Subject: Weeding robot for a maize trial plot

We fit out research farms, and one customer needs a small four-wheeled robot that drives beside a maize row and clears the weeds between the plants without chemicals. We need one machine, this year only.

Rows are 750 mm apart. The robot runs down the middle of the lane, so wheels and body may be 450 mm wide at most. Plants stand about 200 mm apart and up to 100 mm tall when we weed. It must find them itself and leave them standing. We want a strip at least 400 mm wide cleared, centred on the row, with weeds struck at or just below the surface, in loose tilth and on firm ground. An attendant walks along and can line the machine up at the head of each row.

Please allow for 21 N m continuous at the weeding tool, 12.8 N m at each driven axle, and a 170 N knock from ahead on the tool's far end. Between jobs it should travel at 0.5 m/s or more. A shift is six hours at 224 W on average. The farm's chargers suit 12.8 V batteries and have XT60 plugs. It works on dry days, in dust. A stop button must cut every drive, and nothing may restart when it is released.

The attendant lifts it over ditches with a helper, so we ask for 18 kg.

This is a cheap machine: a trial, not a product line. Your prototype workshop will build it, so there is no money for moulds or dies, and we know your printers cannot run soft, rubber-like material. One person should be able to assemble and repair it with hand tools.

# The design

## What the row asks for

With the robot in mid-lane, the stems stand 375 mm from its centreline and the strip runs from 175 to 575 mm. The tool must reach across the row, work in a 200 mm gap and get out of the way at every plant. The load cases are 21 N m at the tool, 12.8 N m at each axle, and 170 N from ahead at the tool's end. The shift takes 224 W × 6 h = 1.34 kWh.

## Choosing the layout

| Question | Chosen | Rejected | Why it loses |
|---|---|---|---|
| Blade shafts | Along the travel | Upright | Three discs across the strip are at least 133 mm wide each and fill two thirds of the gap; the chosen blades take 14 mm of it |
| Number of blades | Three | Two | At 171 mm spacing two cover 391 mm; spread to 400 mm they leave nothing over for drift |
| Passing a plant | Boom lifts | Boom swings back | It sweeps the blades through the plant 200 mm behind |
| Driving | One motor per axle, no steering | One motor per wheel | Two more gearmotors add 1.3 kg, and the attendant aligns the robot anyway |
| Battery | Lithium iron phosphate, 7.8 kg | Lead-acid | At about 35 Wh/kg it weighs 38 kg |
| Frame | Bolted T-slot profile | Welded frame | It needs a jig for one machine and cannot be adjusted |

The frame is 260 × 560 × 360 mm, its underside 118 mm above ground on 200 mm wheels. The cells stand over the front axle.

## Three blades on one boom

The blades are 220 × 20 × 4 mm and turn on shafts 171.45 mm apart, which is 27 chain pitches. They cover 146 to 708 mm from the centreline. Their circles overlap by 49 mm, so the middle blade runs 10 mm ahead, with 6 mm of air between the blades.

A 250 W gearmotor drives the inner shaft through 10 and 38 teeth: 0.72 N m × 9.78 × 3.8 × 0.85 = 22.7 N m, at 3,300 / 9.78 / 3.8 = 89 rpm. A sprocket of 35 teeth would give 20.9 N m, just short of the 21 asked. Two further chains pass the torque outward. The first carries two thirds: 15.2 N m / 16.3 mm = 930 N, against 1.1 kN allowed. Sprockets of 13 teeth would raise that to 1,140 N, so I take 16.

A stone can jam one blade. Each blade hub therefore has a 2 mm spring pin: 2.8 kN in double shear × 5 mm = 14 N m, 1.85 times one blade's share.

## Lifting over a plant

The boom is a 20 × 40 mm profile lying flat, its broad way toward the knock. A knock on the outer blade's end gives 170 N × 0.487 m = 83 N m at the shoe. The outer lips and their solid corners alone have a section modulus of about 1,400 mm³, so the stress is about 59 MPa, against a proof strength of 170 MPa.

At the hinge the moment is 170 × 0.554 = 94 N m. The bracket's cheeks stand 62.4 mm apart at their centres, so each takes 1.5 kN on 8.1 × 6.6 mm, or 28 MPa, against about 45 MPa for printed PA12.

A 200 N screw actuator with 200 mm stroke moves the boom from 4° down to 34° up. Its shortest lever is 266 mm, giving 53 N m against an estimated 9 N m of weight. The screw should hold the boom without a brake, which is to be tested with the power cut.

Fully down, the blades reach 1, 13 and 24 mm below the wheels' track, and in tilth the wheels sink too. For firm soil the hinge pin moves to a hole 20 mm lower, where a level boom puts all three 14 mm deep.

## Wheels, axles and tyres without rubber

Each axle has a 120 W gearmotor: 0.19 N m × 27 × 3.5 × 0.72 = 12.9 N m at 63 rpm, or 0.66 m/s. The push is 129 N per axle. Two axles together exceed the robot's weight, so the tyres slip first.

If two wheels carry everything, each takes 118 N. At the hub's cross hole that is 118 N × 38 mm = 4.5 N m on about 31 mm³, or 145 MPa. The hole's edge about doubles that at every turn, and torque and jolts add to it, so the axle's fatigue life has to be worked out for its hardness.

Soft tyres cannot be printed here, so each wheel has two nylon rings with 1 mm arches that flex. Keys trap them between the core's face and a screwed lid, so they change without glue.

## Materials and processes for one machine

| Pieces | Material | Process and what it asks |
|---|---|---|
| Rails, posts, cross members, boom | Aluminium 6063-T6 | Sawn square; joints use the slots |
| End panels, floor, deck | ABS | Laser-cut, flat |
| Side panels, wheel cores and lids | PLA | Filament printing, broad face down |
| Clevis, anchor, racks, boxes, cradle, hood, cell clamps, pole covers, encoder holders | PETG | Filament printing; fork holes drilled in line |
| Tyres, hinge bracket, boom shoe, cell tray, camera parts | PA12 | Powder printing; hollows need openings for powder |
| Axles, rotor shafts | Stainless steel 420 | Turned, drilled, hardened, ground |
| Wheel hubs | Aluminium 7075-T6 | Turned, drilled, anodised |
| Blade hubs, hinge and lift pins | 11SMnPb30 | Turned, zinc-plated |
| Blades, motor plate | Wear steel 450 HB | Laser-cut from one plate |
| Drive brackets, chain stays | Aluminium 5052-H32 | Laser-cut; brackets folded |
| Cell links; lamp hangers | Copper; mild steel S235 | Laser-cut; bent |
| Node and encoder boards | FR4 | Circuit boards |

Motors, actuator, cells, pillow blocks, sprockets, chains, corner brackets, computer, camera and switches are bought.

## Power, stop and wiring

Four 105 Ah cells give 12.8 V. With every drive at its rating they deliver 57 A, so the main fuse is 80 A. The stop button drops a relay that feeds only the four motor bridges; only the reset button closes it again. An XT60 plug takes the charger.

The camera hangs 74 mm ahead of the front blade and feeds a computer under the top rail. The blade motor's leads run down the rear post and hang slack to the boom; the actuator's leads loop at its rear pin.

## Building and servicing it

Sprung slot nuts go into the profiles first. Then come the lower frame, axles and drives, floor and side panels, cells, deck, top rails and electronics. The boom is built on the bench, its chains tightened from the hinge outward, then pinned on. Camera arm and wheels follow. The drive motors slide on their rail, the blade motor slides in slots, and the middle and outer bearing pairs slide along the boom, so every chain can be retightened with hand tools.

## Check against the brief

- **Width, 450 mm:** met, 390 mm over the wheels.
- **Strip, 400 mm:** **missed at the surface.** The blades sweep from 146 to 708 mm, but their circles stand 41 mm above their lowest point midway between shafts, and 35 mm at the strip's inner edge. Short weeds survive there. Each row needs a second pass from its other side: shafts then run 105 mm apart at most and the circles meet 13 mm up. A level boom, 14 mm deep, leaves only 2 mm for drift between the passes; fully down from the lower hole it leaves about 20 mm, to be tested. Do two passes a row suit the farm?
- **Sparing 100 mm plants:** met on the stem line, with about 147 mm left after 20 mm of sinkage. Missed for leaves 50 mm nearer the robot if the inner blade stops pointing down: about 70 mm. The lower run of the first boom chain also lies 74 mm behind the middle blade and can brush a plant just passed. A sensor on the inner shaft has to park its blade along the boom before each lift; its mount, its lead across the hinge and how exactly the blade stops have to be worked out. Recognition is to be tested.
- **Tool, 21 N m:** 22.7 N m by calculation at 85% efficiency, and enough down to 79%; to be tested.
- **Axles, 12.8 N m:** 12.9 N m by calculation at 72% efficiency, but short below 71.3%; to be tested. If it falls short, an axle sprocket of 38 teeth with a chain of 54 links gives 14.0 N m at 0.61 m/s.
- **Knock, 170 N:** boom profile and hinge holes pass by calculation; the whole load path is to be tested.
- **Travel, 0.5 m/s:** 0.66 m/s by calculation; to be tested in tilth. Weeding is far slower. At 89 rpm a blade end passes 2.96 times a second, so a strike every 20 mm means 59 mm/s, and a full lift takes 200 / 45 = 4.4 s, in which it would roll 263 mm. So the controller stops the wheels at every plant while the boom lifts, and again beyond it while the boom comes down.
- **Six hours:** 1,344 Wh / 224 W = 6.0 h, only with the cells emptied; to be tested. Any reserve or ageing makes it a miss, so it needs larger, heavier cells or a charge in mid-shift, which the buyer would have to allow.
- **Charging:** met, 12.8 V and XT60.
- **Stop:** cuts all drives and restarts nothing. There is no brake, so the run-down is to be tested.
- **Mass, 18 kg:** missed, about 24 kg. Cells and drives weigh 12.2 kg, other bought parts 4.4, frame and boom 3, blades and shafts 0.9. That is 20.5 kg before any wheel or panel. The battery has to unplug and lift out as one pack with its main fuse and management system, leaving at most 24 − 7.8 = 16.2 kg and 1.8 kg for the guard. The computer and leads above it have to move. May the pack cross ditches separately?
- **Dry, dusty work:** to be tested. Chains are unguarded and some boards are open, so people keep clear and rain ends the shift. The open boards need a protective lacquer against dust. A fixed guard has to enclose the chains, smooth underneath for the plants, and cover the blades as low as lifting allows.
- **No moulds or dies:** met. **One person with hand tools:** to be tested.
- **Low cost:** not costed; the parts have to be priced before release.

The nylon tyres are harder than rubber and will grip less. Without steering, the attendant must correct any drift, and only with the stop pressed and the blades at rest.

The model below doesn't yet have the blade sensor, the fixed guard or the lift-out pack with the moves that it calls for. They, the axles' fatigue life, the parts' prices and the buyer's answers on the passes, the shift and the pack hold up its release.

design.py (build123d, millimetres) builds the pieces and their assembly, and ends with product, the parts list, where each made piece names the folder of its shop programs. Its other words: bodies: what moves as one, the first standing still; joins: how the copies of a body hold; joints: a tree, each at 0 in the pose drawn; loops: pins that close a linkage; couples: gears, screws, belts and cables; rolls: how it runs on the floor; cables: drawn only; order: each copy with the way it comes from, and how far; show: about six seconds of the product at work; along: threaded on before the wire is fixed; digs: goes into the ground; yearly: how many are made in a year; spec: the ratings, loads, sizes and flows of such a product; drives: what moves each axis; tools: tool points with their payload. Part 1 of 4:

FILE: design.py
"""Maize-weeding robot: a T-slot box on four printed wheels, with three chain-driven blades on a lifting side boom."""

from collections import defaultdict
from math import acos, atan2, cos, degrees, hypot, pi, radians, sin, tan

from build123d import *


# Frame. +x runs along the boom, the robot drives toward -y.
PROFILE = 30
FRAME_W, FRAME_L, FRAME_H = 260, 560, 360
WHEEL_R, WHEEL_W, WHEEL_GAP, WHEELBASE = 100, 60, 5, 340
BLOCK_L, BLOCK_H, BLOCK_HOLES, BLOCK_FOOT = 67, 18, 53, 5  # KP000 pillow block
WALL_X, END_Y = FRAME_W / 2, FRAME_L / 2
RAIL_X, RAIL_Y = WALL_X - PROFILE / 2, END_Y - PROFILE / 2
INNER_X, INNER_Y = WALL_X - PROFILE, END_Y - PROFILE
BELLY = WHEEL_R + BLOCK_H
SILL, ROOF = BELLY + PROFILE, BELLY + FRAME_H
LINTEL = ROOF - PROFILE
LOW_Z, TOP_Z = BELLY + PROFILE / 2, ROOF - PROFILE / 2
# Light T-slot sections: slot mouth, width under the lips, slot depth, core bore
SLOTS = {30: (8.2, 17.2, 10.3, 6.8), 20: (6.2, 11.6, 6.5, 4.2)}
LIP, WEB, PROFILE_R, CORNER_VOID = 1.5, 0.85, 1.5, 4
EDGE_BREAK = 0.3  # on the ends of the end rails and the boom
GUSSET, GUSSET_W, GUSSET_T, GUSSET_TIP, GUSSET_HOLE = 35, 28, 4, 6, 19
MEMBER, MEMBER_L, MEMBER_YS = 20, 248, (-203, -135, 150)  # cross members
CLEAR = {2.2: 2.5, 2.9: 3.2, 4: 4.5, 5: 5.5, 6: 6.6}  # clearance holes
PILOT = {2.2: 1.7, 2.9: 2.3}  # holes for tapping screws
WASHERS = {"Washer": (6.4, 12, 1.6), "Washer M5": (5.3, 10, 1), "Wide washer": (6.4, 18, 1.6),
           "Wide washer M5": (5.3, 15, 1.2)}  # ISO 7089 and 7093: bore, outside, thickness

# Panels
END_PANEL_H, END_PANEL_T = 242, 3
END_SCREW_ZS, END_SCREW_PITCH = (168, 254.5, 341), 71
STOP_AT, RESET_AT, STOP_HOLE, ISOLATOR_AT, RELAY_AT = (-82, 315), (-82, 265), 22.3, (55, 315), (0, 260)  # x, z on the rear panel
SIDE_H, SIDE_T, TAB_T, TAB_W, TAB_DEPTH, RIM, RIM_T = 221, 1.2, 3, 18, 24, 12, 2
SEAM_Y, GAP_YS = -100, (-37, 40)  # the gear case swings into the gap as the boom rises
LEFT_GAP = 1  # takes up the scatter of two printed lengths between the posts
POST_SCREW_HS, SEAM_SCREW_HS, SEAM_LUG = (80, 190), (60, 170), 8
TAB_YS = {"Front side panel": (-169, -114), "Middle side panel": (-67,), "Rear side panel": (65, 190), "Left front panel": (-169, -20),
          "Left rear panel": (20, 190)}
SHEET_T = 2
FLOOR_W, FLOOR_L, FLOOR_Z = 199, 490, SILL + MEMBER
FLOOR_WAYS, FLOOR_WAY_D = ((-62, 0), (80, -35), (80, 35)), 22
DECK_W, DECK_YS, DECK_Z = 256, (42, 212), SILL + SIDE_H - SHEET_T
DECK_SCREW_X, DECK_SCREW_YS = 92, (52, 195)  # inside the top rails, where a straight driver comes down on them
DECK_SLOT_AT, DECK_SLOT = (-88, 101), (40, 78)

# Wheels
WHEEL_X = WALL_X + WHEEL_GAP
CORE_D, CORE_SKIN, CORE_RIM, CORE_RIB, CORE_RIBS = 167, 1.2, 1.5, 1.5, 6
KEY_W, KEY_H, KEYS = 10, 1.5, 6
KEY_DEEP, KEY_BACK = 3.5, 1.5  # between the core's face and the lid the keys are deeper, which traps the tyres
INSERT_D, INSERT_L, INSERT_BOSS, CORE_NAVE, FACE_HOLE_DEEP, LID_SCREW_R, LID_BOSS = 5, 8, 10, 28, 5, 76, 6
LID_BOSS_L = 10  # beyond it a boss runs out into its rib
INSERT_BOSS_HOLE = 11  # ISO 273 medium, in the lid
TYRE_W, TYRE_PLAY, TYRE_INNER, BAND_R, BAND_T = 29.8, 0.3, 1, 97.5, 1.2
ARCHES, ARCH_R, ARCH_T = 24, 12, 1
CHEVRONS, CHEVRON_SWEEP, CHEVRON_FOOT, CHEVRON_TOP = 36, 5.5, 3.5, 1

# Shafts and hubs
SHAFT_D, SHAFT_PLAY, FLAT, END_BREAK = 10, 0.04, 0.5, 0.5
SHAFT_R = (SHAFT_D - SHAFT_PLAY) / 2
AXLE_L, FLAT_L = 300, 4
CROSS_PIN_D = 4  # ISO 8752 spring pins carry the torque of the wheels' hubs and the rotors' sprockets
SHEAR_PIN_D = 2  # each blade's pin shears at 14 N m, 1.85 times its share of the drive, before a stone can hurt chain or bearings
SHAFT_KEY, SHAFT_KEY_L, KEYSEAT, KEYWAY, SHAFT_KEY_AT = 3, 16, 3.2, 6.4, 7.5  # DIN 6885 A for the axles' sprockets; depths from the axis
HUB_D, HUB_FLANGE, HUB_BOSS, HUB_L, HUB_PCD = 32, 4, 16, 11.5, 24
HUBS = {"Hub": (6, 4, SHEAR_PIN_D, 6.5), "Wheel hub": (4, 4.2, CROSS_PIN_D, 7.75)}  # number and size of the flange's holes; size and place of the pin
RING_D, RING_BACK, RING_OUT, RING_SET = 15, 4, 12, 9.3

# Roller chain 25H, which bears 1.1 kN at work, and its sprockets: teeth, bore, hub diameter, hub length, place of the cross pin or set screw
PITCH, ROLLER, TOOTH_W, PLATE_R, PLATE_T, CHAIN_INSIDE = 6.35, 3.3, 2.8, 2.9, 1, 3.2
MOTOR_TEETH, ROTOR_TEETH, AXLE_TEETH, LARGE_TEETH = 10, 16, 35, 38
MOTOR_SHAFT_D, OUTPUT_D, MOTOR_FLAT = 8, 12, 1
SPROCKETS = {"Motor sprocket": (MOTOR_TEETH, MOTOR_SHAFT_D, 14, 7, 5), "Blade pinion": (MOTOR_TEETH, SHAFT_D, 14, 5.6, None),
             "Rotor sprocket": (ROTOR_TEETH, SHAFT_D, 18, 7, 5), "Large sprocket": (LARGE_TEETH, SHAFT_D, 45, 11, 7),
             "Axle sprocket": (AXLE_TEETH, SHAFT_D, 22, 15, 9)}

# Wheel drives
AXLE_CHAIN_X, DRIVE_X, DRIVE_Y, DRIVE_Z, AXLE_CHAIN_LINKS = -68, -52, 81, 115, 52
BRACKET_T, BRACKET_R, BRACKET_W, BRACKET_TAIL, BRACKET_NOSE, BRACKET_CORNER, BRACKET_SCREW = 4, 5, 80, 11, 20, 8, 31
DRIVE_PCD, DRIVE_PILOT, DRIVE_SHAFT_L = 35, 22, 22
BOARD_T = 1.6
ENCODER_W, ENCODER_YS, ENCODER_SCREW, ENCODER_PLUG = 26, (-10, 26), (9, 10), (0, 20)
HOLDER_SCREW, HOLDER_T, HOLDER_SEAT, HOLDER_H, HOLDER_WALL = (7, 33), 3, 6, 31.8, 8

# Boom, measured along and above the hinge
HINGE_X, HINGE_Z, DROOP = 155, 152, 0.7
HINGE_DROP = 20  # to the pin's second hole, for firm soil: there a level boom sets all three blades 14 deep
BOOM_W, BOOM_H, BOOM_L, BOOM_ROOT, BOOM_Z = 40, 20, 480, 12, -8
BOOM_TOP, BOOM_UNDER, BOOM_SLOT = BOOM_Z + BOOM_H / 2, BOOM_Z - BOOM_H / 2, BOOM_W / 4
ROTOR_X, ROTOR_PITCHES, ROTOR_Z = 101, 27, BOOM_UNDER - BLOCK_H
ROTOR_STEP = ROTOR_PITCHES * PITCH
BLADE_L, BLADE_W, BLADE_T = 220, 20, 4
BLADE_YS = (-42, -52, -42)  # the middle blade passes 6 in front of its neighbours
FLAT_ANGLE, TIMING_TEETH, TIMING_HOLES = -11, (0, -1, -4), (0, 0, 2)  # a blade is timed by its chain's teeth and its hub's holes
SHAFT_YS, PRIMARY_Y, BOOM_CHAIN_YS, PRIMARY_LINKS = ((-68, 36), (-57, 46), (-47, 46)), -54, (26, 36), 64
STAY_L, STAY_YS, STAY_T, STAY_PITCH = 50, (-9, 18), BLOCK_FOOT, 16
STAY_SIDES, TONGUE_PLAY = (1, -1, -1), 0.1  # a stay lies on the side toward which the chain draws its rotor
MOTOR_AT, OUTPUT_AT, MOTOR_D, GEAR_CASE_D = (113, 61), (75, 85), 104, 83
PLATE_XS, PLATE_YS, MOTOR_PLATE_T, PLATE_SCREW_XS = (59, 159), (-20, 60), 4, (67, 151)
FOOT_HOLES, FOOT_YS, FOOT_TRAVEL, PLATE_WINDOW = 42, (28, 50), (-13, 7), (64, 24)
HINGE_PIN_D, LIFT_PIN_D, PIN_PLAY, PIN_HEAD, PIN_TAIL, CLIP_PLAY = 8, 6, 0.05, 2.5, 2.5, 0.5
CLIPS = {8: (6, 12, 0.7), 6: (4, 9, 0.7)}  # DIN 6799: groove, outside, thickness
BUSH_D, BUSH_TIGHT, BUSH_L, BUSH_FLANGE, BUSH_LIP = 12, 0.04, 10, 16, 1
SHOE_W, SHOE_BACK, SHOE_L, SHOE_PLAY, SHOE_SCREW_XS, SLEEVE_L = 53, 11, 36, 0.3, (24, 58), 8
SHOE_TOP, SHOE_UNDER, SHOE_TONGUE = BOOM_TOP + SLEEVE_L, BOOM_UNDER - SLEEVE_L, ROTOR_X - BLOCK_L / 2 - TONGUE_PLAY
CHEEK_GAP, CHEEK_W, CHEEK_R, HINGE_WEB, HINGE_TOP_SCREW, HINGE_SIDE_SCREW = 55.8, 69, 12, 7, 22, 18

# Lift
ANCHOR_X, ANCHOR_Z, CLEVIS_AT = 160, 493, (412.5, 30)
STROKE, ROD_D, NOSE, EYE_W = 200, 20, 300, 20
DIG = 15
FORK_GAP, FORK_W, FORK_R = 20.6, 32.6, 10
CLEVIS_L, CLEVIS_T, CLEVIS_SCREW = 48, 6, 18
ANCHOR_WING, ANCHOR_SCREW, ANCHOR_WEB, ANCHOR_SEAT = 32, 24, 7, 12

# Battery: 105 Ah prismatic cells with M6 poles
CELL_T, CELL_W, CELL_H, POLE_H, POLE_Y, CELL_PITCH, CELLS = 36.7, 130.3, 196, 4.5, 33.5, 39, 4
PACK_AT = (-8, -166)
TRAY_FLOOR, TRAY_WALL, TRAY_H, TRAY_SCREW, ROD_AT = 4, 1.6, 14, 84.5, (84.5, 61)
ROD_L, ROD_BOSS_D, ROD_BOSS_H, NUT_POCKET = 225, 12, 14, 6
CLAMP_T, CLAMP_W, CLAMP_SKIRT = 3, 13, 20
LINK_W, LINK_T = 20, 2
COVER_L, COVER_YS, COVER_H, COVER_WALL = 164, (-60, -20), 15, 1.2

# Electronics
NODE_W, NODE_H, NODE_HOLES, NODE_USB = 76, 56, (68, 48), (-38, 0, 4.8)  # the USB socket is flush with the edge
NODE_PLUGS = {"bus in": (-21, -21), "bus out": (-7, -21), "display": (7, -21), "sensor 2": (20.5, -21), "port 1": (-19, 21), "port 2": (0.5, 21),
              "sensor 1": (20.5, 21)}
BRIDGE, BRIDGE_HOLES, TERMINAL_H = 50, 40, 16
TERMINALS = {"Bridge": (6, 19, 10), "Blade bridge": (9.5, 10.5, 12)}  # pitch, place and depth of a bridge's screw terminal
RACK_XS, RACK_YS, RACK_T, RACK_POST, RACK_POST_DS, RACK_BOSS = (-100, 100), (-46, 14), 3, 42, (10.6, 6.4), 12
RACK_BRIDGES, RACK_NODE, RACK_SCREWS, TOP_RACK_X = ((74, -12), (11, -12)), (-59, -16), (-59, 42.5), 29
BOX_W, BOX_H, BOX_D, BOX_WALL, BOX_BOSS, BOX_FACE_Y, FACE_T = 92, 80, 39, 2, 5, -278, 3
BOX_SCREWS, BOX_EAR, BOX_EAR_T, BOX_EAR_SCREW = (83, 71), 62, 6, 54
LCD_Y, LCD_WINDOW, LCD_HOLES, LCD_BOSS = -14, (71.6, 24.6), (75, 31), 5
ROCKER_AT, TOGGLES_AT = (-25, 22), ((1, 18), (15, 18))
LEDS_AT = {"Yellow lamp": ((1, 32), (15, 32), (29, 25)), "Green lamp": ((29, 32),), "Red lamp": ((29, 18),)}
CRADLE_Y, CRADLE_L, CRADLE_D, CRADLE_H, CRADLE_WALL, CRADLE_EAR, CRADLE_SCREW = -74.5, 129, 93, 42, 2, 20, 75
CRADLE_WINDOW, CRADLE_VENT_ZS, CRADLE_MULLION, CRADLE_SEAT, COMPUTER_HOLES = (102, 25), (-33, -27), (-6, -3), 7, (58, 86)
HOOD_XS, HOOD_YS, HOOD_H, HOOD_WALL, HOOD_BOSS = (-60, 53), (44, 185), 45, 1.6, 8
FUSE_WINDOW = (-60, -12), (54, 160)  # over the fuses and every terminal of their block
BMS_AT, BMS_HOLES = (20, 122), (52, 100)
FUSE_BLOCK_AT, FUSE_BLOCK_HOLES, MAIN_FUSE_AT, MAIN_FUSE_HOLES = (-26, 100), 76, (10, -78), 60
CONVERTER_SCREW, CABLE_CLIP_Y = 33, -198

# Camera arm and lamp
ARM_Y, ARM_W, ARM_H, ARM_END, ARM_LEG, ARM_SCREW = -130, 36, 13, 280, 8, 9
ARM_HOLLOW_XS, ARM_WALL, POWDER_HOLE = (150, 248), 2, 6  # the arm is a box section, emptied through its underside
CAMERA_LINK_XS, CAMERA_LINK_W, CAMERA_LINK_T, LINK_SCREW_XS = (251, 345), 32, 10, (258, 272, 322, 337)
CAMERA_PLATE_XS, CAMERA_PLATE_W, CAMERA_PLATE_T = (282, 404), 50, 6
CAMERA_X, CAMERA_HOLES, CAMERA_BOSS = 346, 30, 10
STRIP_XS, STRIP_PITCH, STRIP_PAD, STRIP_BOSS, SPACER_L = (289, 397), 18, 7.5, 5, 20  # a strip of LEDs on each side of the camera
LAMP_AT, LAMP_TILT, LAMP_L, LAMP_W, LAMP_EYE = (235, 345), 36, 110, 50, 6
HANGER_XS, WIRE_D, WIRE_BEND, WIRE_HOLE, HOOK_IN, HOOK_UP = (200, 265), 1.5, 2.25, 2.2, 4.7, 8

X, Y, Z = Vector(1, 0, 0), Vector(0, 1, 0), Vector(0, 0, 1)
CUT = Mode.SUBTRACT
BOTH = (-1, 1)


def at(origin, z=Z, x=None):
    """A place from its origin and the ways its z and x point."""
    return Location(Plane(Vector(origin), x_dir=x, z_dir=z))


def polar(r, angle):
    return r * cos(radians(angle)), r * sin(radians(angle))


def span(size, middle=0):
    return middle - size / 2, middle + size / 2


def corners(size, middle=(0, 0)):
    return [(middle[0] + i * size[0] / 2, middle[1] + j * size[1] / 2) for i in BOTH for j in BOTH]


def block(xs, ys, zs, mode=Mode.ADD):
    """A rectangular pad or pocket between limits."""
    with Locations(Vector(*[sum(v) / 2 for v in (xs, ys, zs)])):
        Box(*[abs(b - a) for a, b in (xs, ys, zs)], mode=mode)


def bosses(spots, way, d, length, mode=Mode.ADD):
    """Round bosses that start at the spots."""
    with Locations(*[at(spot, way) for spot in spots]):
        Cylinder(d / 2, length, align=(Align.CENTER, Align.CENTER, Align.MIN), mode=mode)


def holes(spots, way, d, depth):
    bosses(spots, way, d, depth, CUT)


def lead_ins(spots, way, d, size=0.5):
    """Chamfers at the mouths of holes."""
    with Locations(*[at(spot, way) for spot in spots]):
        Cone(d / 2 + size, d / 2 - size, 2 * size, align=(Align.CENTER, Align.CENTER, Align.MIN), mode=CUT)


def prism(plane, points, amount, mode=Mode.ADD):
    """An outline on a plane, extruded along the plane's normal."""
    with BuildSketch(plane) as outline:
        with BuildLine():
            Polyline(*points, close=True)
        make_face()
    extrude(outline.sketch, amount, dir=plane.z_dir, mode=mode)


def turned(points, mode=Mode.ADD):
    """A profile of (radius, z), revolved about z."""
    with BuildSketch(Plane.XZ) as profile:
        with BuildLine():
            Polyline(*points, close=True)
        make_face()
    revolve(profile.sketch, Axis.Z, mode=mode)


def on_z(spots, z):
    return [(x, y, z) for x, y in spots]


def side_plane(y):
    """The x-z plane at y; what is drawn on it is extruded toward -y."""
    return Plane.XZ.offset(-y)


def tangent(centre, r, point, side):
    """Where a line from the point touches the circle."""
    dx, dy = point[0] - centre[0], point[1] - centre[1]
    u, v = polar(r, degrees(atan2(dy, dx) + side * acos(r / hypot(dx, dy))))
    return centre[0] + u, centre[1] + v


# ---------------------------------------------------------------- profiles

def slot_section(size, cells=1):
    """A T-slot section of one or two cells: its outline, its voids and the centres of its core bores."""
    mouth, pocket, depth, _ = SLOTS[size]
    h = size / 2
    half = [(mouth / 2, h), (mouth / 2, h - LIP), (pocket / 2, h - LIP), (pocket / 2, pocket / 2 + WEB), (h - depth - WEB, h - depth)]
    slot = half + [(-u, v) for u, v in reversed(half)]
    centres = [(k - (cells - 1) / 2) * size for k in range(cells)]
    top = [(centres[-1] + h, h)] + [(c + u, v) for c in reversed(centres) for u, v in slot]
    end = [(centres[0] - h, h)] + [(centres[0] - v, u) for u, v in slot]
    outline = top + end + [(-u, -v) for u, v in top + end]
    voids = []
    if size == PROFILE:
        middle = h - 1.2 - CORNER_VOID / 2
        voids = [[(x + i * CORNER_VOID / 2, y + j * CORNER_VOID / 2) for i, j in ((1, 1), (-1, 1), (-1, -1), (1, -1))]
                 for x, y in corners((2 * middle, 2 * middle))]
    if cells == 2:
        waist = h - pocket / 2 - 1.2
        quarter = [(depth, h - depth - WEB), (waist, h - waist - WEB), (waist, h - LIP)]
        upper = quarter + [(-u, v) for u, v in reversed(quarter)]
        voids = [upper + [(-u, -v) for u, v in upper]]
    return outline, voids, [(c, 0) for c in centres]


def slot_sketch(size, cells=1):
    outline, voids, centres = slot_section(size, cells)
    with BuildSketch() as section:
        Polygon(*outline, align=None)
        fillet([v for v in section.vertices() if abs(v.X) + abs(v.Y) > (cells + 1) * size / 2 - 0.1], PROFILE_R)
        for void in voids:
            Polygon(*void, align=None, mode=CUT)
        with Locations(*centres):
            Circle(SLOTS[size][3] / 2, mode=CUT)
    return section.sketch


def sawn_edges(part):
    """The outline of a profile's two ends."""
    return [edge for end in part.faces().filter_by(Axis.Z) for edge in end.outer_wire().edges()]


def make_end_rail():
    with BuildPart() as part:
        extrude(slot_sketch(PROFILE), FRAME_W / 2, both=True)
        chamfer(sawn_edges(part), EDGE_BREAK)
    return part.part


def make_side_rail():
    with BuildPart() as part:
        extrude(slot_sketch(PROFILE), INNER_Y, both=True)
    return part.part


def make_post():
    with BuildPart() as part:
        extrude(slot_sketch(PROFILE), (LINTEL - SILL) / 2, both=True)
    return part.part


def make_cross_member():
    with BuildPart() as part:
        extrude(slot_sketch(MEMBER), MEMBER_L / 2, both=True)
        holes([(0, MEMBER / 2, s * RAIL_X) for s in BOTH], -Y, CLEAR[5], MEMBER)
    return part.part


def make_boom():
    with BuildPart() as part:
        extrude(slot_sketch(BOOM_H, 2), BOOM_L / 2, both=True)
        chamfer(sawn_edges(part), EDGE_BREAK)
    return part.part


# ---------------------------------------------------------------- sheets

FRONT_SCREWS = [(s * RAIL_X, z) for s in BOTH for z in END_SCREW_ZS] + [(k * END_SCREW_PITCH, LOW_Z) for k in (-1, 0, 1)]
REAR_SCREWS = [(s * RAIL_X, z) for s in BOTH for z in END_SCREW_ZS[::2]] + [(0, LOW_Z)]
DECK_SCREWS = [(s * DECK_SCREW_X, y) for s in BOTH for y in DECK_SCREW_YS]
HOOD_SCREWS = [(x, y) for x in (HOOD_XS[0] + HOOD_BOSS / 2, HOOD_XS[1] - HOOD_BOSS / 2) for y in (HOOD_YS[0] + HOOD_BOSS / 2, HOOD_YS[1] - HOOD_BOSS / 2)]
FUSE_BLOCK_SCREWS = [(FUSE_BLOCK_AT[0] + 20, FUSE_BLOCK_AT[1] + s * FUSE_BLOCK_HOLES / 2) for s in BOTH]
MAIN_FUSE_SCREWS = [(MAIN_FUSE_AT[0] + s * MAIN_FUSE_HOLES / 2, MAIN_FUSE_AT[1] + 21) for s in BOTH]
TRAY_SCREWS = [(PACK_AT[0] + s * TRAY_SCREW, y) for s in BOTH for y in MEMBER_YS[:2]]
LOW_RACK_SCREWS = [(x, MEMBER_YS[2]) for x in RACK_SCREWS]
PLATE_SCREWS = [(x, s * BOOM_SLOT) for x in PLATE_SCREW_XS for s in BOTH]
FOOT_SCREWS = [(MOTOR_AT[0] + s * FOOT_HOLES / 2, y) for s in BOTH for y in FOOT_YS]


def make_front_panel():
    with BuildPart() as part:
        with BuildSketch():
            with Locations((0, END_PANEL_H / 2)):
                RectangleRounded(FRAME_W, END_PANEL_H, 1)
            with Locations(*[(x, z - BELLY) for x, z in FRONT_SCREWS]):
                Circle(CLEAR[6] / 2, mode=CUT)
        extrude(amount=END_PANEL_T)
    return part.part


def make_rear_panel():
    """The stop button stands close by a post, which takes the blow."""
    with BuildPart() as part:
        with BuildSketch():
            with Locations((0, END_PANEL_H / 2)):
                RectangleRounded(FRAME_W, END_PANEL_H, 1)
            for spots, d in ((REAR_SCREWS, CLEAR[5]), ((STOP_AT, RESET_AT, ISOLATOR_AT), STOP_HOLE), ((RELAY_AT,), CLEAR[4])):
                with Locations(*[(x, z - BELLY) for x, z in spots]):
                    Circle(d / 2, mode=CUT)
        extrude(amount=END_PANEL_T)
    return part.part


def make_floor():
    with BuildPart() as part:
        with BuildSketch():
            RectangleRounded(FLOOR_W, FLOOR_L, 4)
            for spots, d in ((TRAY_SCREWS + LOW_RACK_SCREWS, CLEAR[5]), (MAIN_FUSE_SCREWS, CLEAR[4]), (FLOOR_WAYS, FLOOR_WAY_D)):
                with Locations(*spots):
                    Circle(d / 2, mode=CUT)
        extrude(amount=SHEET_T)
    return part.part


def make_deck():
    with BuildPart() as part:
        with BuildSketch():
            with Locations((0, sum(DECK_YS) / 2)):
                RectangleRounded(DECK_W, DECK_YS[1] - DECK_YS[0], 2)
            with Locations(DECK_SLOT_AT):
                RectangleRounded(*DECK_SLOT, 8, mode=CUT)
            for spots, d in ((DECK_SCREWS + HOOD_SCREWS, CLEAR[2.9]), (FUSE_BLOCK_SCREWS, CLEAR[4])):
                with Locations(*spots):
                    Circle(d / 2, mode=CUT)
        extrude(amount=SHEET_T)
    return part.part


def make_blade():
    """A flail: it knocks the weeds out with its square ends and has no ground edge."""
    with BuildPart() as part:
        with BuildSketch():
            RectangleRounded(BLADE_L, BLADE_W, 1)
            Circle(SHAFT_D / 2 + 0.15, mode=CUT)
            with GridLocations(HUB_PCD, 0, 2, 1):
                Circle(CLEAR[4] / 2, mode=CUT)
        extrude(amount=BLADE_T)
    return part.part


def make_motor_plate():
    """The motor slides toward the hinge in the slots to take up its chain."""
    with BuildPart() as part:
        with BuildSketch():
            with Locations((sum(PLATE_XS) / 2, sum(PLATE_YS) / 2)):
                RectangleRounded(PLATE_XS[1] - PLATE_XS[0], PLATE_YS[1] - PLATE_YS[0], 3)
            with Locations(*PLATE_SCREWS):
                Circle(CLEAR[5] / 2, mode=CUT)
            with Locations(*[(x + sum(FOOT_TRAVEL) / 2, y) for x, y in FOOT_SCREWS]):
                SlotCenterToCenter(FOOT_TRAVEL[1] - FOOT_TRAVEL[0], CLEAR[5], mode=CUT)
            with Locations((sum(PLATE_XS) / 2, 0)):
                RectangleRounded(*PLATE_WINDOW, 6, mode=CUT)
        extrude(amount=MOTOR_PLATE_T)
    return part.part


ROTOR_XS = [ROTOR_X + k * ROTOR_STEP for k in range(3)]
STAY_XS = [x + s * (BLOCK_L + STAY_L) / 2 for x, s in zip(ROTOR_XS, STAY_SIDES)]
STAY_SCREWS = [(k * STAY_PITCH, BOOM_SLOT) for k in (-1, 0, 1)]


def make_chain_stay():
    """A stop under the boom that backs a rotor's two bearings against the chain's pull. It slides in the rear slot with them to take up the chain."""
    with BuildPart() as part:
        with BuildSketch():
            with Locations((0, sum(STAY_YS) / 2)):
                RectangleRounded(STAY_L, STAY_YS[1] - STAY_YS[0], 1)
            with Locations(*STAY_SCREWS):
                Circle(CLEAR[5] / 2, mode=CUT)
        extrude(amount=STAY_T)
    return part.part


def make_cell_link():
    with BuildPart() as part:
        with BuildSketch():
            SlotCenterToCenter(CELL_PITCH, LINK_W)
            with GridLocations(CELL_PITCH, 0, 2, 1):
                Circle(CLEAR[6] / 2, mode=CUT)
        extrude(amount=LINK_T)
    return part.part


DRIVE_SCREWS = [polar(DRIVE_PCD / 2, 45 + 90 * k) for k in range(4)]
BRACKET_REACH, BRACKET_DROP = DRIVE_X + RAIL_X, SILL - DRIVE_Z
LEG_HOLES = ((DRIVE_SCREWS, CLEAR[4]), ([(0, 0)], DRIVE_PILOT + 0.3), (corners((2 * HOLDER_SCREW[0], 2 * HOLDER_SCREW[1])), CLEAR[2.9]))


def make_drive_bracket():
    """An angle: its foot lies on the side rail and slides there to take up the chain; its leg carries the gearmotor and the encoder."""
    inside, tip = BRACKET_REACH - BRACKET_T, -BRACKET_DROP - BRACKET_NOSE
    with BuildPart() as part:
        with BuildSketch(Plane.XZ) as side:
            Polygon((-BRACKET_TAIL, 0), (inside, 0), (inside, tip), (BRACKET_REACH, tip), (BRACKET_REACH, BRACKET_T), (-BRACKET_TAIL, BRACKET_T), align=None)
            for corner, r in (((BRACKET_REACH, BRACKET_T), BRACKET_R + BRACKET_T), ((inside, 0), BRACKET_R)):
                fillet(side.vertices().sort_by_distance(corner)[0], r)
        extrude(amount=BRACKET_W / 2, both=True)
        chamfer(part.edges().filter_by(Axis.X).group_by(Axis.Z)[0], BRACKET_CORNER)
        holes([(0, s * BRACKET_SCREW, 0) for s in BOTH], Z, CLEAR[6], BRACKET_T)
        for spots, d in LEG_HOLES:
            holes([(inside, v, u - BRACKET_DROP) for u, v in spots], X, d, BRACKET_T)
    return part.part


# ---------------------------------------------------------------- turned pieces

HUB_HOLES = {name: [polar(HUB_PCD / 2, (k + 0.5) * 360 / count) for k in range(count)] for name, (count, *_) in HUBS.items()}
WHEEL_SCREWS = HUB_HOLES["Wheel hub"]
ROTORS = ("inner rotor", "middle rotor", "outer rotor")


def rotor_shaft_sizes(k):
    middle = sum(SHAFT_YS[k]) / 2
    pins = [y + SPROCKETS["Rotor sprocket"][4] for j, y in enumerate(BOOM_CHAIN_YS) if k - j in (0, 1)]
    pins += [PRIMARY_Y - SPROCKETS["Large sprocket"][4]] * (k == 0)
    pins = [(BLADE_YS[k] + HUBS["Hub"][3], SHEAR_PIN_D), *[(y, CROSS_PIN_D) for y in pins]]
    return SHAFT_YS[k][1] - SHAFT_YS[k][0], [BOOM_SLOT + RING_SET - middle], [(y - middle, d) for y, d in pins], []


# Length; from the middle, the flats under the bearings' set screws, the pins' holes with their sizes, and the keyseats
SHAFTS = {"Axle": (AXLE_L, [s * (RAIL_X - RING_SET) for s in BOTH], [(s * (WHEEL_X - HUBS["Wheel hub"][3]), CROSS_PIN_D) for s in BOTH],
                   [AXLE_CHAIN_X + SHAFT_KEY_AT]),
          **{f"{rotor.capitalize()} shaft": rotor_shaft_sizes(k) for k, rotor in enumerate(ROTORS)}}


def cross_hole(z, d, across):
    holes([(-across / 2, 0, z)], X, d, across)


def key_outline(z=0):
    """A round-ended key, on the floor of its seat."""
    with BuildSketch(Plane.YZ.offset(KEYSEAT)) as outline:
        with Locations((0, z)):
            SlotOverall(SHAFT_KEY_L, SHAFT_KEY, rotation=90)
    return outline.sketch


def shaft_part(length, flats, pins, keyseats):
    with BuildPart() as part:
        Cylinder(SHAFT_R, length)
        chamfer(part.edges().filter_by(GeomType.CIRCLE), END_BREAK)
        for z in flats:
            block((SHAFT_D / 2 - FLAT, SHAFT_D), span(SHAFT_D), span(FLAT_L, z), CUT)
        for z, d in pins:
            cross_hole(z, d, SHAFT_D)
        for z in keyseats:
            extrude(key_outline(z), SHAFT_KEY, dir=X, mode=CUT)
    return part.part


def make_axle():
    return shaft_part(*SHAFTS["Axle"])


def make_inner_rotor_shaft():
    return shaft_part(*SHAFTS["Inner rotor shaft"])


def make_middle_rotor_shaft():
    return shaft_part(*SHAFTS["Middle rotor shaft"])


def make_outer_rotor_shaft():
    return shaft_part(*SHAFTS["Outer rotor shaft"])


def hub_part(name):
    _, hole, pin, pin_at = HUBS[name]
    bore, boss, rim, c = SHAFT_D / 2, HUB_BOSS / 2, HUB_D / 2, END_BREAK
    with BuildPart() as part:
        turned([(bore + c, 0), (rim - c, 0), (rim, c), (rim, HUB_FLANGE), (boss, HUB_FLANGE), (boss, HUB_L - c), (boss - c, HUB_L),
                (bore + c, HUB_L), (bore, HUB_L - c), (bore, c)])
        holes(on_z(HUB_HOLES[name], 0), Z, hole, HUB_FLANGE)
        cross_hole(pin_at, pin, HUB_BOSS + 1)
    return part.part


def make_hub():
    """A blade's hub, with three pairs of tapped holes."""
    return hub_part("Hub")


def make_wheel_hub():
    """Its screws draw the brass inserts of the core against the flange, so no plastic is under their load."""
    return hub_part("Wheel hub")


def pin_profile(d, grip):
    """A clevis pin: the head's underside at z = 0, the groove for a DIN 6799 clip just past the grip."""
    groove, _, clip = CLIPS[d]
    r, head, start = (d - PIN_PLAY) / 2, d / 2 + 2, -grip - CLIP_PLAY
    end = start - clip - 0.05
    return [(0, PIN_HEAD), (head - END_BREAK, PIN_HEAD), (head, PIN_HEAD - END_BREAK), (head, 0), (r, 0), (r, start), (groove / 2, start),
            (groove / 2, end), (r, end), (r, end - PIN_TAIL + END_BREAK), (r - END_BREAK, end - PIN_TAIL), (0, end - PIN_TAIL)]


def make_hinge_pin():
    with BuildPart() as part:
        turned(pin_profile(HINGE_PIN_D, CHEEK_W))
    return part.part


def make_lift_pin():
    with BuildPart() as part:
        turned(pin_profile(LIFT_PIN_D, FORK_W))
    return part.part


# ---------------------------------------------------------------- wheels

LID_SCREWS = [polar(LID_SCREW_R, 120 * k) for k in range(3)]


def keyways(depth):
    with BuildSketch() as ways:
        with PolarLocations(CORE_D / 2, KEYS):
            Rectangle(2 * depth, KEY_W)
    return ways.sketch


def make_wheel_core():
    """A ribbed drum, closed on the outer face; z = 0 is the hub's face. Its keyways clock the tyres and take their torque."""
    r = CORE_D / 2
    with BuildPart() as part:
        with BuildSketch(Plane.XY.offset(CORE_SKIN)):
            Circle(r)
            Circle(r - CORE_RIM, mode=CUT)
            with PolarLocations(r / 2 + 3, CORE_RIBS):
                Rectangle(r - 7, CORE_RIB)
            with PolarLocations(r - KEY_DEEP / 2 - CORE_RIM, KEYS):
                Rectangle(KEY_DEEP, KEY_W + 2 * CORE_RIM)
            Rectangle(CORE_NAVE, CORE_NAVE)
        extrude(amount=WHEEL_W - CORE_SKIN)
        half = [(LID_BOSS / 2, CORE_SKIN), (LID_BOSS / 2, LID_BOSS_L), (CORE_RIB / 2, LID_BOSS_L + LID_BOSS / 2)]
        for x, y in LID_SCREWS:
            out = Vector(x, y).normalized()
            prism(Plane(out * (LID_SCREW_R - LID_BOSS / 2), Z.cross(out), out), half + [(-u, v) for u, v in reversed(half)], LID_BOSS)
        bosses([(0, 0, WHEEL_W)], -Z, CORE_D, CORE_SKIN)
        bosses(on_z(WHEEL_SCREWS, 0), Z, INSERT_BOSS, CORE_SKIN)
        extrude(keyways(KEY_H), WHEEL_W, mode=CUT)
        extrude(keyways(KEY_DEEP), WHEEL_W - CORE_SKIN, mode=CUT)
        holes([(0, 0, 0)], Z, SHAFT_D + 0.3, WHEEL_W)
        holes(on_z(WHEEL_SCREWS, WHEEL_W), -Z, 4.2, FACE_HOLE_DEEP)
        holes(on_z(WHEEL_SCREWS, 0), Z, INSERT_D, INSERT_L + 1)
        holes(on_z(LID_SCREWS, CORE_SKIN), Z, PILOT[2.2], 7)
        lead_ins([(0, 0, CORE_SKIN)], Z, SHAFT_D + 0.3)
    return part.part


def make_wheel_lid():
    """Shuts the drum and traps the tyres' keys; the bosses of the inserts stand through it."""
    with BuildPart() as part:
        with BuildSketch():
            Circle(CORE_D / 2 - 0.2)
            add(keyways(KEY_H), mode=CUT)
            for spots, d in (([(0, 0)], SHAFT_D + 0.4), (WHEEL_SCREWS, INSERT_BOSS_HOLE), (LID_SCREWS, CLEAR[2.2])):
                with Locations(*spots):
                    Circle(d / 2, mode=CUT)
        extrude(amount=CORE_SKIN)
    return part.part


TYRE_AXIS = (X + Y).normalized()
ON_EDGE = at((0, 0, 0), TYRE_AXIS, Z)


def make_tyre():
    """Half of a wheel's tread: a keyed ring, a row of thin arches and a band with chevron ribs. It stands on edge, across the printer's diagonal."""
    bore = (CORE_D + TYRE_PLAY) / 2
    foot = BAND_R - BAND_T + 0.2
    rib = [(foot, -CHEVRON_FOOT / 2), (WHEEL_R, -CHEVRON_TOP / 2), (WHEEL_R, CHEVRON_TOP / 2), (foot, CHEVRON_FOOT / 2)]
    sections = [Rot(0, 0, turn) * Wire.make_polygon(on_z(rib, z)) for z, turn in ((0, -CHEVRON_SWEEP), (TYRE_W / 2, 0), (TYRE_W, -CHEVRON_SWEEP))]
    chevron = Solid.make_loft(sections, ruled=True)
    with BuildSketch() as arch:
        Circle(ARCH_R)
        with Locations((ARCH_R - ARCH_T, 0)):
            Rectangle(2 * ARCH_T, 11)
        Circle(ARCH_R - ARCH_T, mode=CUT)
    with BuildPart() as ring:
        with BuildSketch():
            with PolarLocations(bore + TYRE_INNER, ARCHES):
                add(arch.sketch)
            Circle(bore + TYRE_INNER)
            Circle(bore, mode=CUT)
            with BuildSketch():
                Circle(BAND_R)
                Circle(BAND_R - BAND_T, mode=CUT)
        extrude(amount=TYRE_W)
        for depth, back in ((KEY_H, 0), (KEY_DEEP, KEY_BACK)):
            with BuildSketch(Plane.XY.offset(back)):
                with PolarLocations(bore - depth / 2 + 0.3, KEYS):
                    Rectangle(depth + 0.4, KEY_W - 0.4)
            extrude(amount=TYRE_W - 2 * back)
        with PolarLocations(0, CHEVRONS):
            add(chevron)
    with BuildPart() as part:
        with Locations(ON_EDGE):
            add(ring.part)
    return part.part


# ---------------------------------------------------------------- side panels

def panel_wall(ys, post=0):
    """A side panel's wall and top rim. x is the frame's y, y is up from the rail, z points inward. post: the end (-1, 1) that meets a post."""
    a, b = ys
    block(ys, (0, SIDE_H), (0, SIDE_T))
    block(ys, span(RIM_T, SIDE_H - SHEET_T - RIM_T / 2), (0, RIM))
    if post:
        x, g = (b if post > 0 else a), GUSSET + 1
        prism(Plane.XY, [(x, 0), (x - post * g, 0), (x - post * g, GUSSET_TIP + 0.5), (x - post * (GUSSET_TIP + 0.5), g), (x, g)], SIDE_T, CUT)
        block((x, x - post * RIM_T), (g, SIDE_H - SHEET_T), (0, RIM / 2))
        for h in POST_SCREW_HS:
            block((x, x - post * TAB_T), span(TAB_W, h), (0, TAB_DEPTH))
        holes([(x, h, PROFILE / 2) for h in POST_SCREW_HS], -post * X, CLEAR[5], TAB_T)


def panel_tabs(xs):
    """Feet that are screwed to the bottom rail."""
    for x in xs:
        block(span(TAB_W, x), (0, TAB_T), (0, TAB_DEPTH))
    holes([(x, 0, PROFILE / 2) for x in xs], Y, CLEAR[5], TAB_T)


def panel_edge(x, inward, thick=RIM_T, depth=RIM):
    """An upright flange."""
    block((x, x + inward * thick), (0, SIDE_H - SHEET_T), (0, depth))


def panel_seam(x, inward, lugs=False):
    """A flange that two tapping screws pass through, or whose lugs they bite into."""
    panel_edge(x, inward)
    grip = SEAM_LUG if lugs else RIM_T
    for h in SEAM_SCREW_HS:
        block((x, x + inward * grip), span(SEAM_LUG, h), (0, RIM))
    holes([(x, h, RIM - 5) for h in SEAM_SCREW_HS], inward * X, (PILOT if lugs else CLEAR)[2.9], grip)


def panel_lugs(xs):
    """Arms under the rim that take the deck's screws."""
    top = SIDE_H - SHEET_T
    for x in xs:
        block(span(10, x), (top - 9, top), (0, WALL_X - DECK_SCREW_X + 5))
    holes([(x, top, WALL_X - DECK_SCREW_X) for x in xs], -Y, PILOT[2.9], 9)


TIE_HOLE, BOLT_HOLE, LEAD_HOLE = (-136, 343), (-67, 262), (70, 302)  # y, z in the boom side's panels


def make_front_side_panel():
    """The boom side's panels are seen from inside, so their x is the frame's -y."""
    with BuildPart() as part:
        panel_wall((-SEAM_Y, INNER_Y), 1)
        panel_tabs([-y for y in TAB_YS["Front side panel"]])
        panel_seam(-SEAM_Y, 1, lugs=True)
        holes([(-TIE_HOLE[0], TIE_HOLE[1] - SILL, 0)], Z, 6, SIDE_T)
        chamfer(part.edges().filter_by(Axis.Y).group_by(Axis.X)[0].sort_by(Axis.Z)[0], 0.8)
    return part.part


def make_middle_side_panel():
    with BuildPart() as part:
        panel_wall((-GAP_YS[0], -SEAM_Y))
        panel_tabs([-y for y in TAB_YS["Middle side panel"]])
        panel_seam(-SEAM_Y, -1)
        panel_edge(-GAP_YS[0], 1, RIM_T, 3)
        holes([(-BOLT_HOLE[0], BOLT_HOLE[1] - SILL, 0)], Z, 6, SIDE_T)
        chamfer(part.edges().filter_by(Axis.Y).group_by(Axis.X)[-1].sort_by(Axis.Z)[0], 0.8)
    return part.part


def make_rear_side_panel():
    with BuildPart() as part:
        panel_wall((-INNER_Y, -GAP_YS[1]), -1)
        panel_tabs([-y for y in TAB_YS["Rear side panel"]])
        panel_edge(-GAP_YS[1], -1, SIDE_T, PROFILE)
        holes([(-GAP_YS[1], h, 20) for h in (27, 108)], -X, CLEAR[5], SIDE_T)
        panel_lugs([-y for y in DECK_SCREW_YS])
        holes([(-LEAD_HOLE[0], LEAD_HOLE[1] - SILL, 0)], Z, 9, SIDE_T)
    return part.part


def make_left_front_panel():
    with BuildPart() as part:
        panel_wall((-INNER_Y, -LEFT_GAP / 2), -1)
        panel_tabs(TAB_YS["Left front panel"])
        panel_edge(-LEFT_GAP / 2, -1)
    return part.part


def make_left_rear_panel():
    with BuildPart() as part:
        panel_wall((LEFT_GAP / 2, INNER_Y), 1)
        panel_tabs(TAB_YS["Left rear panel"])
        panel_edge(LEFT_GAP / 2, 1)
        panel_lugs(DECK_SCREW_YS)
    return part.part


# ---------------------------------------------------------------- boom brackets

def make_hinge_bracket():
    """Sits over the bottom rail's corner; the origin is on the hinge."""
    wall, sill, low = WALL_X - HINGE_X, SILL - HINGE_Z, BELLY + 3 - HINGE_Z
    nose, pin_holes = CHEEK_R * tan(radians(22.5)), [(0, -CHEEK_W / 2, z) for z in (0, -HINGE_DROP)]
    with BuildPart() as part:
        prism(side_plane(CHEEK_W / 2), [(wall - PROFILE + 2, sill), (wall, sill), (wall, low), (nose, low), (CHEEK_R, low + CHEEK_R - nose),
                                        (CHEEK_R, nose), (nose, CHEEK_R), (wall - PROFILE + 2, CHEEK_R)], CHEEK_W)
        block((wall + HINGE_WEB, CHEEK_R), span(CHEEK_GAP), (low, CHEEK_R), CUT)
        holes(pin_holes, Y, HINGE_PIN_D + 0.1, CHEEK_W)
        lead_ins(pin_holes, Y, HINGE_PIN_D + 0.1)
        holes([(RAIL_X - HINGE_X, s * HINGE_TOP_SCREW, sill) for s in BOTH], Z, CLEAR[6], CHEEK_R - sill)
        holes([(wall, s * HINGE_SIDE_SCREW, LOW_Z - HINGE_Z) for s in BOTH], X, CLEAR[6], HINGE_WEB)
    return part.part


SHOE_SLEEVES = [([(x, s * BOOM_SLOT, z) for s in BOTH], out) for x, z, out in zip(SHOE_SCREW_XS, (BOOM_TOP, BOOM_UNDER), (Z, -Z))]


def make_boom_shoe():
    """A socket for the boom's root, with the seats of the hinge bushes behind it. The boom is screwed to metal sleeves in the socket's roof
    and in the tongue, and a knock from ahead leans it on the long rear wall."""
    c, side = 5, (BOOM_W + SHOE_PLAY) / 2
    with BuildPart() as part:
        prism(side_plane(SHOE_W / 2), [(-SHOE_BACK, SHOE_TOP - c), (-SHOE_BACK, -c), (SHOE_BACK - 1, SHOE_UNDER), (SHOE_TONGUE, SHOE_UNDER),
                                       (SHOE_TONGUE, BOOM_UNDER), (SHOE_L, BOOM_UNDER), (SHOE_L, SHOE_TOP), (c - SHOE_BACK, SHOE_TOP)], SHOE_W)
        block((BOOM_ROOT, SHOE_L), (-side, side), (BOOM_UNDER, BOOM_TOP), CUT)
        block((SHOE_L, SHOE_TONGUE), (side, SHOE_W / 2), (BOOM_UNDER, BOOM_TOP - 1))
        mouths = (Vector(SHOE_L, -side, BOOM_Z), Vector(SHOE_TONGUE, side, BOOM_Z))
        chamfer([part.edges().filter_by(Axis.Z).sort_by_distance(mouth)[0] for mouth in mouths], 0.8)
        block((BOOM_ROOT, SHOE_L + 4), (-side, side), (BOOM_UNDER - 0.4, BOOM_UNDER), CUT)
        holes([(0, -SHOE_W / 2, 0)], Y, BUSH_D, SHOE_W)
        for s in BOTH:
            lead_ins([(0, s * SHOE_W / 2, 0)], -s * Y, BUSH_D)
        for spots, out in SHOE_SLEEVES:
            holes(spots, out, BUSH_D, SLEEVE_L)
    return part.part


def make_boom_clevis():
    """The origin is on the rod's pin."""
    base = BOOM_TOP - CLEVIS_AT[1]
    foot = (FORK_R + 2.5, base + CLEVIS_T)
    with BuildPart() as part:
        with BuildSketch(Plane.XY.offset(base)):
            RectangleRounded(CLEVIS_L, BOOM_W, 2)
        extrude(amount=CLEVIS_T)
        touch = tangent((0, 0), FORK_R, foot, 1)
        with BuildSketch(Plane.XZ):
            with BuildLine():
                Polyline((-touch[0], touch[1]), (-foot[0], foot[1]), foot, touch)
                ThreePointArc(touch, (0, FORK_R), (-touch[0], touch[1]))
            make_face()
        extrude(amount=FORK_W / 2, both=True)
        block(span(CLEVIS_L), span(FORK_GAP), (foot[1], FORK_R), CUT)
        holes([(0, -FORK_W / 2, 0)], Y, LIFT_PIN_D + 0.1, FORK_W)
        lead_ins([(0, -FORK_W / 2, 0)], Y, LIFT_PIN_D + 0.1)
        holes(on_z(corners((2 * CLEVIS_SCREW, 2 * BOOM_SLOT)), base), Z, CLEAR[5], CLEVIS_T)
    return part.part

def make_actuator_anchor():
    """Sits over the top rail's corner; the origin is on the actuator's rear pin."""
    wall, roof, low = WALL_X - ANCHOR_X, ROOF - ANCHOR_Z, LINTEL + 3 - ANCHOR_Z
    nose, web = FORK_R * tan(radians(22.5)), WALL_X + ANCHOR_WEB - ANCHOR_X
    with BuildPart() as part:
        prism(side_plane(FORK_W / 2), [(wall - PROFILE + 5, roof), (wall, roof), (wall, low + 5), (web, low + 5), (FORK_R, -nose), (FORK_R, nose),
                                       (nose, FORK_R),
                                       (wall - PROFILE + 5, FORK_R)], FORK_W)
        block((web, FORK_R), span(FORK_GAP), (low, FORK_R), CUT)
        flare = FORK_R - (ANCHOR_WING - FORK_W / 2) * 1.5
        prism(Plane.YZ.offset(wall), [(-ANCHOR_WING, low), (ANCHOR_WING, low), (ANCHOR_WING, flare), (FORK_W / 2, FORK_R), (-FORK_W / 2, FORK_R),
                                      (-ANCHOR_WING, flare)], ANCHOR_WEB)
        holes([(0, -FORK_W / 2, 0)], Y, LIFT_PIN_D + 0.1, FORK_W)
        lead_ins([(0, -FORK_W / 2, 0)], Y, LIFT_PIN_D + 0.1)
        holes([(wall, s * ANCHOR_SCREW, TOP_Z - ANCHOR_Z) for s in BOTH], X, CLEAR[6], ANCHOR_WEB)
        holes([(RAIL_X - ANCHOR_X, 0, roof)], Z, CLEAR[6], FORK_R - roof)
        holes([(RAIL_X - ANCHOR_X, 0, roof + ANCHOR_SEAT)], Z, WASHERS["Washer"][1] + 1, FORK_R - roof)
    return part.part


# ---------------------------------------------------------------- battery holders

CELL_XS = [(k - (CELLS - 1) / 2) * CELL_PITCH for k in range(CELLS)]
PACK_W, PACK_D = (CELLS - 1) * CELL_PITCH + CELL_T + 0.6, CELL_W + 0.6
DIVIDER_XS = [x + CELL_PITCH / 2 for x in CELL_XS[:-1]]
ROD_SPOTS = corners((2 * ROD_AT[0], 2 * ROD_AT[1]))


def make_cell_tray():
    """The tie rods' lower nuts lie in pockets of its underside."""
    screws = [(x - PACK_AT[0], y - PACK_AT[1]) for x, y in TRAY_SCREWS]
    with BuildPart() as part:
        with BuildSketch():
            RectangleRounded(2 * TRAY_SCREW + ROD_BOSS_D + 1, PACK_D + 2 * TRAY_WALL, 4)
        extrude(amount=TRAY_FLOOR)
        block(span(PACK_W + 2 * TRAY_WALL), span(PACK_D + 2 * TRAY_WALL), (0, TRAY_H))
        block(span(PACK_W), span(PACK_D), (TRAY_FLOOR, TRAY_H), CUT)
        chamfer([e for e in part.faces().sort_by(Axis.Z)[-1].inner_wires()[0].edges()], 0.6)
        for x in DIVIDER_XS:
            block(span(TRAY_WALL, x), span(PACK_D), (0, TRAY_H - 4))
        with BuildSketch():
            for y, length in ((-50, 20), (2, 52), (53, 16)):
                with Locations(*[(x, y) for x in CELL_XS]):
                    RectangleRounded(CELL_T - 8, length, 3)
        extrude(amount=TRAY_FLOOR, mode=CUT)
        bosses(on_z(ROD_SPOTS, 0), Z, ROD_BOSS_D, ROD_BOSS_H)
        holes(on_z(ROD_SPOTS, 0), Z, CLEAR[4], ROD_BOSS_H)
        with BuildSketch():
            with Locations(*ROD_SPOTS):
                RegularPolygon(3.65, 6, major_radius=False)
        extrude(amount=NUT_POCKET, mode=CUT)
        holes(on_z(screws, 0), Z, CLEAR[5], TRAY_FLOOR)
    return part.part


def make_cell_clamp():
    """An angle over the cells' top edges, with a tooth between each two; z = 0 lies on the cells."""
    face = -PACK_D / 2 - 2.5
    with BuildPart() as part:
        with BuildSketch():
            with Locations((0, face + CLAMP_W / 2)):
                RectangleRounded(2 * ROD_AT[0] + 11, CLAMP_W, 1)
        extrude(amount=CLAMP_T)
        prism(side_plane(-PACK_D / 2), [(-ROD_AT[0] - 4, 0), (-PACK_W / 2, -CLAMP_SKIRT), (PACK_W / 2, -CLAMP_SKIRT), (ROD_AT[0] + 4, 0)], 2.5)
        for x in DIVIDER_XS:
            block(span(TRAY_WALL, x), (-PACK_D / 2, face + CLAMP_W), (-CLAMP_SKIRT, 0))
            block(span(3, x), (face, face + 1.2), (-CLAMP_SKIRT, CLAMP_T), CUT)
        holes([(s * ROD_AT[0], -ROD_AT[1], 0) for s in BOTH], Z, CLEAR[4], CLAMP_T)
    return part.part


def make_pole_cover():
    """Roofs one row of poles with their links and lugs, and is held by the tie rods' nuts; z = 0 lies on the cells. The leads leave by its notches."""
    outer, inner = COVER_YS
    rods = [(s * ROD_AT[0], -ROD_AT[1], CLAMP_T) for s in BOTH]
    with BuildPart() as part:
        block(span(COVER_L), COVER_YS, (0, COVER_H))
        offset(amount=-COVER_WALL, openings=part.faces().sort_by(Axis.Z)[0], kind=Kind.INTERSECTION)
        block(span(COVER_L), (outer, CLAMP_W - PACK_D / 2 - 2), (0, CLAMP_T), CUT)
        for x in CELL_XS[0], CELL_XS[-1]:
            block(span(8, x), (outer, outer + COVER_WALL), (0, COVER_H - 2), CUT)
        for x in CELL_XS[0], *DIVIDER_XS, CELL_XS[-1]:
            block(span(3, x), (inner - COVER_WALL, inner), (0, POLE_H + 3), CUT)
        bosses(rods, Z, 10, COVER_H - CLAMP_T)
        holes(rods, Z, CLEAR[4], COVER_H)
    return part.part


# ---------------------------------------------------------------- holders of the electronics

def make_rack():
    """Carries two H-bridges, heat sinks down, and the node board that commands them."""
    posts = [spot for middle in RACK_BRIDGES for spot in corners((BRIDGE_HOLES, BRIDGE_HOLES), middle)]
    feet = corners(NODE_HOLES, RACK_NODE)
    with BuildPart() as part:
        with BuildSketch():
            with Locations((0, sum(RACK_YS) / 2)):
                RectangleRounded(RACK_XS[1] - RACK_XS[0], RACK_YS[1] - RACK_YS[0], 3)
            with Locations(*RACK_BRIDGES):
                RectangleRounded(28, 28, 3, mode=CUT)
            with Locations((RACK_NODE[0], RACK_NODE[1] - 6)):
                RectangleRounded(54, 26, 3, mode=CUT)
            with Locations(*[(x, 0) for x in RACK_SCREWS]):
                Circle(CLEAR[5] / 2, mode=CUT)
        extrude(amount=RACK_T)
        with Locations(*posts):
            Cone(*[d / 2 for d in RACK_POST_DS], RACK_POST, align=(Align.CENTER, Align.CENTER, Align.MIN))
        bosses(on_z(feet, 0), Z, 7, RACK_BOSS)
        holes(on_z(posts, RACK_POST) + on_z(feet, RACK_BOSS), -Z, PILOT[2.9], 9.5)
    return part.part


def make_display_box():
    """Open toward +z; two ears hang it under the front top rail."""
    feet = corners(NODE_HOLES)
    with BuildPart() as part:
        with BuildSketch():
            Rectangle(BOX_W, BOX_H)
        extrude(amount=BOX_D)
        offset(amount=-BOX_WALL, openings=part.faces().sort_by(Axis.Z)[-1], kind=Kind.INTERSECTION)
        for s in BOTH:
            block((s * (BOX_W / 2 - 1), s * BOX_EAR), (BOX_H / 2 - BOX_EAR_T, BOX_H / 2), (0, BOX_D))
        bosses(on_z(corners(BOX_SCREWS), 0), Z, 6.4, BOX_D)
        bosses(on_z(feet, 0), Z, 6.5, BOX_BOSS)
        holes(on_z(corners(BOX_SCREWS), BOX_D), -Z, PILOT[2.9], 9)
        holes(on_z(feet, BOX_BOSS), -Z, PILOT[2.9], BOX_BOSS)
        holes([(s * BOX_EAR_SCREW, BOX_H / 2, BOX_FACE_Y + FACE_T + BOX_D + RAIL_Y) for s in BOTH], -Y, CLEAR[5], BOX_EAR_T)
        block(span(44), (29.5, BOX_H / 2 - BOX_WALL), (0, BOX_WALL), CUT)  # cable window
        prism(Plane.YZ.offset(-BOX_W / 2), [(-7, 4), (7, 4), (7, 16), (0, 23), (-7, 16)], BOX_WALL, CUT)  # for the USB plug
    return part.part


def make_display_face():
    """z = 0 is the outer face."""
    feet = corners(LCD_HOLES, (0, LCD_Y))
    with BuildPart() as part:
        with BuildSketch():
            Rectangle(BOX_W, BOX_H)
        extrude(amount=-FACE_T)
        bosses(on_z(feet, -FACE_T), -Z, 5, LCD_BOSS)
        with BuildSketch():
            with Locations((0, LCD_Y)):
                Rectangle(*LCD_WINDOW)
            with Locations(ROCKER_AT):
                Rectangle(19.3, 13)
        extrude(amount=-FACE_T - LCD_BOSS, mode=CUT)
        holes(on_z(feet, -FACE_T - LCD_BOSS), Z, PILOT[2.2], LCD_BOSS + 1)
        holes(on_z(corners(BOX_SCREWS), 0), -Z, CLEAR[2.9], FACE_T)
        holes(on_z(TOGGLES_AT, 0), -Z, 6.4, FACE_T)
        holes(on_z([spot for spots in LEDS_AT.values() for spot in spots], 0), -Z, 5.3, FACE_T)
    return part.part


COMPUTER_X = -CRADLE_D / 2 - 2


def make_computer_cradle():
    """Hangs under the top rail; the origin is in the middle of its outer top edge."""
    floor = -CRADLE_H
    feet = corners(COMPUTER_HOLES, (COMPUTER_X, 0))
    with BuildPart() as part:
        block((-CRADLE_D, 0), span(CRADLE_L), (floor, 0))
        block((-CRADLE_D, -CRADLE_WALL), span(CRADLE_L - 2 * CRADLE_WALL), (floor + CRADLE_WALL, 0), CUT)
        block((-CRADLE_WALL, 0), span(CRADLE_WINDOW[0]), (-CRADLE_WINDOW[1], 0), CUT)
        for ys in zip(span(CRADLE_WINDOW[0]), CRADLE_MULLION):
            block((-CRADLE_WALL, 0), ys, CRADLE_VENT_ZS, CUT)
        prism(side_plane(CRADLE_L / 2), [(-PROFILE - 4, -8), (-CRADLE_D + 20, -8), (-CRADLE_D + 6, floor / 2 + 1), (-CRADLE_D + 20, floor + 10),
                                         (-PROFILE - 4, floor + 10)], CRADLE_L, CUT)
        for s in BOTH:
            block((-PROFILE, 0), (s * (CRADLE_L / 2 - 1), s * (CRADLE_L / 2 + CRADLE_EAR)), (-6, 0))
            block((-CRADLE_D + 8, 0), span(7, s * COMPUTER_HOLES[1] / 2), (floor, floor + CRADLE_SEAT))
        holes([(-PROFILE / 2, s * CRADLE_SCREW, 0) for s in BOTH], -Z, CLEAR[5], 6)
        holes(on_z(feet, floor + CRADLE_SEAT), -Z, PILOT[2.2], 6)
    return part.part


def make_hood():
    """Covers the fuse block and carries the battery management system; the leads leave toward -x and +y; fuses and terminals are reached through its top."""
    with BuildPart() as part:
        block(HOOD_XS, HOOD_YS, (0, HOOD_H))
        block((HOOD_XS[0], HOOD_XS[1] - HOOD_WALL), (HOOD_YS[0] + HOOD_WALL, HOOD_YS[1] - HOOD_WALL), (0, HOOD_H - HOOD_WALL), CUT)
        block((HOOD_XS[0] + HOOD_BOSS, HOOD_XS[1] - 20), (HOOD_YS[1] - HOOD_WALL, HOOD_YS[1]), (0, HOOD_H - 8), CUT)
        block(*FUSE_WINDOW, (0, HOOD_H), CUT)
        for x, y in HOOD_SCREWS:
            block(span(HOOD_BOSS, x), span(HOOD_BOSS, y), (0, HOOD_H))
        bosses(on_z(corners(BMS_HOLES, BMS_AT), HOOD_H), -Z, 7, 8)
        holes(on_z(HOOD_SCREWS, 0), Z, PILOT[2.9], 9)
        holes(on_z(corners(BMS_HOLES, BMS_AT), HOOD_H), -Z, PILOT[2.9], 8)
    return part.part


ENCODER_SCREWS, HOLDER_SCREWS = ([(s * x, y) for s in BOTH] for x, y in (ENCODER_SCREW, HOLDER_SCREW))
